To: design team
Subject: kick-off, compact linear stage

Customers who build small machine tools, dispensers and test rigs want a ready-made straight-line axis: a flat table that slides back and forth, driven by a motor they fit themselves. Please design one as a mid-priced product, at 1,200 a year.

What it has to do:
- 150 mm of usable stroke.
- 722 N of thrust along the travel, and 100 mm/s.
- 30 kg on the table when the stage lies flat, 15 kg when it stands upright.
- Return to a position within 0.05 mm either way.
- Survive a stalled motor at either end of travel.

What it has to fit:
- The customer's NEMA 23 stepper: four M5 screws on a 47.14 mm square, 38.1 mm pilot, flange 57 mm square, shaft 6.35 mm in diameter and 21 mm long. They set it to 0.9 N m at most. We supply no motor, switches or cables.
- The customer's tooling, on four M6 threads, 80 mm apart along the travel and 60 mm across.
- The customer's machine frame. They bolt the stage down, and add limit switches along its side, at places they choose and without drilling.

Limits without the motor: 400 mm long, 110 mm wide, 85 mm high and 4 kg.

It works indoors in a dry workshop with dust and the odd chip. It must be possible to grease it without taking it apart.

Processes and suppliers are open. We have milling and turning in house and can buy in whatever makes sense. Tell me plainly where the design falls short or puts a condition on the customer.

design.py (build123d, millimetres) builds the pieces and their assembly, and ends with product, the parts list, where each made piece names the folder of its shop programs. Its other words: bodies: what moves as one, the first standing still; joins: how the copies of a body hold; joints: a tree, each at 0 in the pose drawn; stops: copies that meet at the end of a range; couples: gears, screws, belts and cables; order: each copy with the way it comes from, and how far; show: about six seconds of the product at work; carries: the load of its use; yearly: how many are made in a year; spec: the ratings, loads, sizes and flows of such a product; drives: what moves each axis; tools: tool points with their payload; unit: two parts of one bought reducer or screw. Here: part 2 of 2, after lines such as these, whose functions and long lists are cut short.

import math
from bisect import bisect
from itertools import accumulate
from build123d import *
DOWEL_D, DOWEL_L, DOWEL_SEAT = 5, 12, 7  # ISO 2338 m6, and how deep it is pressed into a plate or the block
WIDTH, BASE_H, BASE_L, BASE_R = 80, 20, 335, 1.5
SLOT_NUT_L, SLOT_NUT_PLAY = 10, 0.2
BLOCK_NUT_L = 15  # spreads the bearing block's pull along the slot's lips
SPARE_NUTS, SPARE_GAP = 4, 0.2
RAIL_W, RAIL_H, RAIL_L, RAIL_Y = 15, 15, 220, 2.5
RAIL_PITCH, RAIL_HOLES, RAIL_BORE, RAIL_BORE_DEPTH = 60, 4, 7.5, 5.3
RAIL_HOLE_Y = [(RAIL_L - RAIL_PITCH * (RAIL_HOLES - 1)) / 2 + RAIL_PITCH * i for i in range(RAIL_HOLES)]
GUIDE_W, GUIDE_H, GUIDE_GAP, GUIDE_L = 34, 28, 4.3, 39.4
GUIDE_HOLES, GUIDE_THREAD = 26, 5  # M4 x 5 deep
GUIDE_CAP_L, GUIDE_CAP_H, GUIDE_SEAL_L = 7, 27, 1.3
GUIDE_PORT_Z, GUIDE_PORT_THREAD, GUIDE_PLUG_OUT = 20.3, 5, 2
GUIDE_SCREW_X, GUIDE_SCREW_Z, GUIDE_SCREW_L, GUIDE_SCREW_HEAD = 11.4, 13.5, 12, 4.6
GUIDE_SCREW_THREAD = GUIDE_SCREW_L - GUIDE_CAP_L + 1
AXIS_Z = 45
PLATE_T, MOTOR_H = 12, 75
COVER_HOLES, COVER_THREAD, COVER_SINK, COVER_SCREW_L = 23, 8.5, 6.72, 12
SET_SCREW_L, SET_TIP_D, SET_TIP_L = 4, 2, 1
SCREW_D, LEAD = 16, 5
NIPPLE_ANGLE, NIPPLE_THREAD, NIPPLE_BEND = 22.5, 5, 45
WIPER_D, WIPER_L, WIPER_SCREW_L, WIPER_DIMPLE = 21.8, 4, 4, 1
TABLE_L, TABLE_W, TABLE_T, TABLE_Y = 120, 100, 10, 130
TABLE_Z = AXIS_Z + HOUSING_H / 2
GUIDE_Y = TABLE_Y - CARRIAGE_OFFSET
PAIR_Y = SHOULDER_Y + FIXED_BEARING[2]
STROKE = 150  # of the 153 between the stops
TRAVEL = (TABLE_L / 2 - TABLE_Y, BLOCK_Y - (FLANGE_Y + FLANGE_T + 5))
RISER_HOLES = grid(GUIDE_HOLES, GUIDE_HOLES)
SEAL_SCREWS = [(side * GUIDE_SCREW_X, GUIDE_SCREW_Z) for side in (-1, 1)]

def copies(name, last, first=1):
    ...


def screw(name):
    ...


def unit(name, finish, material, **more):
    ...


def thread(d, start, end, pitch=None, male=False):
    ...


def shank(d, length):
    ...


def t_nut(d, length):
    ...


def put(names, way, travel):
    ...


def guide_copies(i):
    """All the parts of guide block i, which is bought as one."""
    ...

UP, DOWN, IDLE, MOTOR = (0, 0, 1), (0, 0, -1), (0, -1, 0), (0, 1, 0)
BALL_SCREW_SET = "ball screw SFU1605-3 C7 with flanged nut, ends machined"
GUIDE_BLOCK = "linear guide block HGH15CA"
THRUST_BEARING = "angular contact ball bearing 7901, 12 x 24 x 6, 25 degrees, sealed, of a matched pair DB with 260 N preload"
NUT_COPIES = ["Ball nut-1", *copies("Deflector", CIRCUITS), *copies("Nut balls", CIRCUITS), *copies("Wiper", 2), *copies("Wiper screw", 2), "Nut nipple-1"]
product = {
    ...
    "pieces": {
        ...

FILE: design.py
        "Nut balls": unit(BALL_SCREW_SET, "polished steel", "bearing steel 100Cr6"),
        "Deflector": unit(BALL_SCREW_SET, "#c8372d plastic", "acetal (POM)"),
        "Wiper": unit(BALL_SCREW_SET, "white plastic", "PA6"),
        "Wiper screw": unit(BALL_SCREW_SET, "blackened steel", "steel", threads=[shank(3, WIPER_SCREW_L)]),
        "Nut nipple": unit(BALL_SCREW_SET, "brass", "brass C360", threads=[shank(6, NIPPLE_THREAD)]),
        "Rail": unit("linear guide rail HGR15 x 220", "steel", "hardened steel"),
        "Rail cap": unit("rail hole cap C4", "#3f8f62 plastic", "acetal (POM)"),
        "Guide block": unit(GUIDE_BLOCK, "blackened steel", "hardened steel", threads=[
            *[thread(4, (x, GUIDE_H, z), (x, GUIDE_H - GUIDE_THREAD, z)) for x, z in RISER_HOLES],
            *[thread(2.5, (x, y, end * GUIDE_L / 2), (x, y, end * (GUIDE_L / 2 - GUIDE_SCREW_THREAD))) for x, y in SEAL_SCREWS for end in (-1, 1)]]),
        "Guide balls": unit(GUIDE_BLOCK, "polished steel", "bearing steel 100Cr6"),
        "End cap": unit(GUIDE_BLOCK, "#2c5e45 plastic", "acetal (POM)", threads=[thread(4, (0, GUIDE_PORT_Z, GUIDE_CAP_L), (0, GUIDE_PORT_Z, 0))]),
        "End seal": unit(GUIDE_BLOCK, "#c8372d plastic", "rubber NBR"),
        "Bottom seal": unit(GUIDE_BLOCK, "black rubber", "rubber NBR"),
        "Seal screw": unit(GUIDE_BLOCK, "blackened steel", "steel", threads=[shank(2.5, GUIDE_SCREW_L)]),
        "Guide plug": unit(GUIDE_BLOCK, "blackened steel", "steel", threads=[shank(4, GUIDE_PORT_THREAD)]),
        "Guide nipple": unit(GUIDE_BLOCK, "nickel", "brass C360", threads=[shank(4, GUIDE_PORT_THREAD)]),
        "Fixed outer ring": unit(THRUST_BEARING, "steel", "bearing steel 100Cr6"),
        "Fixed inner ring": unit(THRUST_BEARING, "steel", "bearing steel 100Cr6"),
        "Floating outer ring": {"bought": "BEARING 6900"},
        "Floating inner ring": {"bought": "BEARING 6900"},
        "Circlip": unit("circlip DIN 471 10x1", "blackened steel", "spring steel", flexible=True),
        "Rail slot nut": t_nut(4, SLOT_NUT_L),
        "Spare slot nut": t_nut(4, SLOT_NUT_L),
        "Block slot nut": t_nut(5, BLOCK_NUT_L),
        "Plate dowel": {"bought": f"ISO2338 {DOWEL_D}x{DOWEL_L}"},
        "Block dowel": {"bought": f"ISO2338 {DOWEL_D}x{DOWEL_L}"},
        "Plate screw": screw("ISO4762 M5x20"),
        "Block screw": screw("ISO4762 M5x20"),
        "Flange screw": screw("ISO4762 M5x20"),
        "Housing screw": screw("ISO4762 M5x12"),
        "Guide screw": screw("ISO4762 M4x25"),
        "Rail screw": screw("ISO4762 M4x14"),
        "Clamp screw": screw("ISO4762 M3x10"),
        "Cover screw": screw(f"ISO10642 M3x{COVER_SCREW_L}"),
        "Set screw": unit("brass-tipped set screw M3 x 4", "blackened steel", "steel", threads=[shank(3, SET_SCREW_L)]),
    },
    "bodies": {
        "frame": ["Base-1"],
        "carriage": ["Table-1", *copies("Riser", 2), "Nut housing-1", *NUT_COPIES, *guide_copies(1), *guide_copies(2),
                     *copies("Flange screw", 6), *copies("Guide screw", 8), *copies("Housing screw", 4)],
        "spindle": ["Ball screw-1", *copies("Fixed inner ring", 2), "Floating inner ring-1", "Circlip-1", "Collar-1", "Locknut-1", "Set screw-1",
                    "Screw hub-1", "Spider-1", "Motor hub-1", *copies("Clamp screw", 2)],
    },
    "joins": [
        *[[cap, "Rail-1", "press"] for cap in copies("Rail cap", RAIL_HOLES)],
        *[[cap, "Rail-2", "press"] for cap in copies("Rail cap", 2 * RAIL_HOLES, RAIL_HOLES + 1)],
        *[[dowel, "Idle plate-1", "press"] for dowel in copies("Plate dowel", 2)],
        *[[dowel, "Motor plate-1", "press"] for dowel in copies("Plate dowel", 4, 3)],
        *[[dowel, "Bearing block-1", "press"] for dowel in copies("Block dowel", 2)],
        *[[nut, "Base-1", "rests"] for nut in copies("Spare slot nut", SPARE_NUTS)],  # they slide freely between the end plates
        *[[wiper, "Ball nut-1", "press"] for wiper in copies("Wiper", 2)],  # a push fit that its set screw secures
        ["Circlip-1", "Ball screw-1", "snap"],  # opened with pliers and let into its groove
        ["Screw hub-1", "Ball screw-1", "clamp"],
        ["Spider-1", "Screw hub-1", "press"],
        ["Spider-1", "Motor hub-1", "press"],  # all that holds this hub until it is clamped on the buyer's motor
    ],
    "joints": [
        {"name": "travel", "type": "slide", "on": "frame", "moves": "carriage", "at": [0, GUIDE_Y, AXIS_Z], "axis": [0, 1, 0], "range": list(TRAVEL)},
        {"name": "screw", "type": "hinge", "on": "frame", "moves": "spindle", "at": [0, PAIR_Y, AXIS_Z], "axis": [0, 1, 0]},
    ],
    # The screw drives the table; here its turning is worked back from the travel
    "couples": [{"follows": "screw", "drive": "travel", "ratio": -360 / LEAD, "between": ["Ball screw-1", "Ball nut-1"], "unit": True}],
    "stops": [
        {"joint": "travel", "at": TRAVEL[0], "between": ["Table-1", "Idle plate-1"]},
        {"joint": "travel", "at": TRAVEL[1], "between": ["Flange screw-1", "Bearing block-1"]},
    ],
    "order": [
        {"put": ["Base-1"]},
        *[put([f"Rail slot nut-{i}", f"Rail slot nut-{i + RAIL_HOLES}"], IDLE, RAIL_Y + RAIL_HOLE_Y[i - 1] + SLOT_NUT_L) for i in range(RAIL_HOLES, 0, -1)],
        put(copies("Block slot nut", 2), MOTOR, 65),
        *[put(nut, MOTOR, 45) for nut in reversed(copies("Spare slot nut", SPARE_NUTS))],
        put(copies("Rail", 2), UP, 20),
        put(copies("Rail screw", 2 * RAIL_HOLES), UP, 25),  # the first rail is set parallel to the base's side, the second to the first within 0.02, by dial gauge
        put(copies("Rail cap", 2 * RAIL_HOLES), UP, 10),
        put(guide_copies(1), IDLE, 140),
        put(guide_copies(2), IDLE, 140),
        {"group": "fixed support", "steps": [
            {"put": ["Bearing block-1"]},
            put(copies("Block dowel", 2), DOWN, 15),
            put(["Fixed outer ring-1", "Fixed inner ring-1"], MOTOR, 20),
            put(["Fixed outer ring-2", "Fixed inner ring-2"], MOTOR, 15),
            put("Bearing cover-1", MOTOR, 10),
            put(copies("Cover screw", 4), MOTOR, 15),  # crosswise, so that the gap stays even
        ]},
        {"group": "drive", "steps": [
            {"put": ["Ball screw-1", *NUT_COPIES]},
            put("Nut housing-1", IDLE, 195),
            put(copies("Flange screw", 6), MOTOR, 25),  # fully tightened here: the bore centres the nut
            put("@fixed support", MOTOR, 45),
            put("Collar-1", MOTOR, 30),
            put("Locknut-1", MOTOR, 25),  # fully tightened, against a key in the screw's idle end
            put("Set screw-1", (-1, 0, 1), 10),
            put(["Floating outer ring-1", "Floating inner ring-1"], IDLE, 15),
            put("Circlip-1", IDLE, 10),
            put(["Screw hub-1", "Spider-1", "Motor hub-1"], MOTOR, 20),
            put("Clamp screw-1", (1, 0, -1), 20),
            put("Clamp screw-2", (-1, 0, 1), 20),  # dry; the buyer tightens it on the motor's shaft
        ]},
        put("@drive", UP, 40),
        put(copies("Block screw", 2), UP, 55),
        {"group": "idle end", "steps": [{"put": ["Idle plate-1"]}, put(copies("Plate dowel", 2), MOTOR, 15)]},
        put("@idle end", IDLE, 20),
        put(copies("Plate screw", 4), IDLE, 30),
        {"group": "motor end", "steps": [{"put": ["Motor plate-1"]}, put(copies("Plate dowel", 4, 3), IDLE, 15)]},
        put("@motor end", MOTOR, 20),
        put(copies("Plate screw", 8, 5), MOTOR, 30),
        put(copies("Riser", 2), UP, 20),
        put("Table-1", UP, 20),
        put(copies("Guide screw", 8), UP, 35),
        put(copies("Housing screw", 4), UP, 20),  # last: the screw sets the housing across, and the risers give its height
    ],
    "show": [
        {"move": {"travel": TRAVEL[1] - 2}, "seconds": 1.6},
        {"move": {"travel": TRAVEL[0] + 1}, "seconds": 3},
        {"move": {"travel": 0}, "seconds": 1.4},
    ],
    "drives": [],  # sold without a motor
    "tools": [{"on": "Table-1", "at": [0, TABLE_Y, TABLE_Z + TABLE_T], "payload_kg": 30}],
    "carries": [{"on": ["Table-1"], "newtons": 300}],
    "spec": {
        "size": [TABLE_W, BASE_L + 2 * PLATE_T, TABLE_Z + TABLE_T],
        "grams": 3500,
        "mates": [["Motor plate-1", "NEMA 23"], ["Table-1", "M6"]],
        "work": [{"drive": "screw", "by": "motor", "out": "travel", "travel": STROKE, "newtons": 722, "rated": 900}],
        "loads": [{"on": "Table-1", "newtons": 722, "way": [0, 1, 0]}],
    },
}
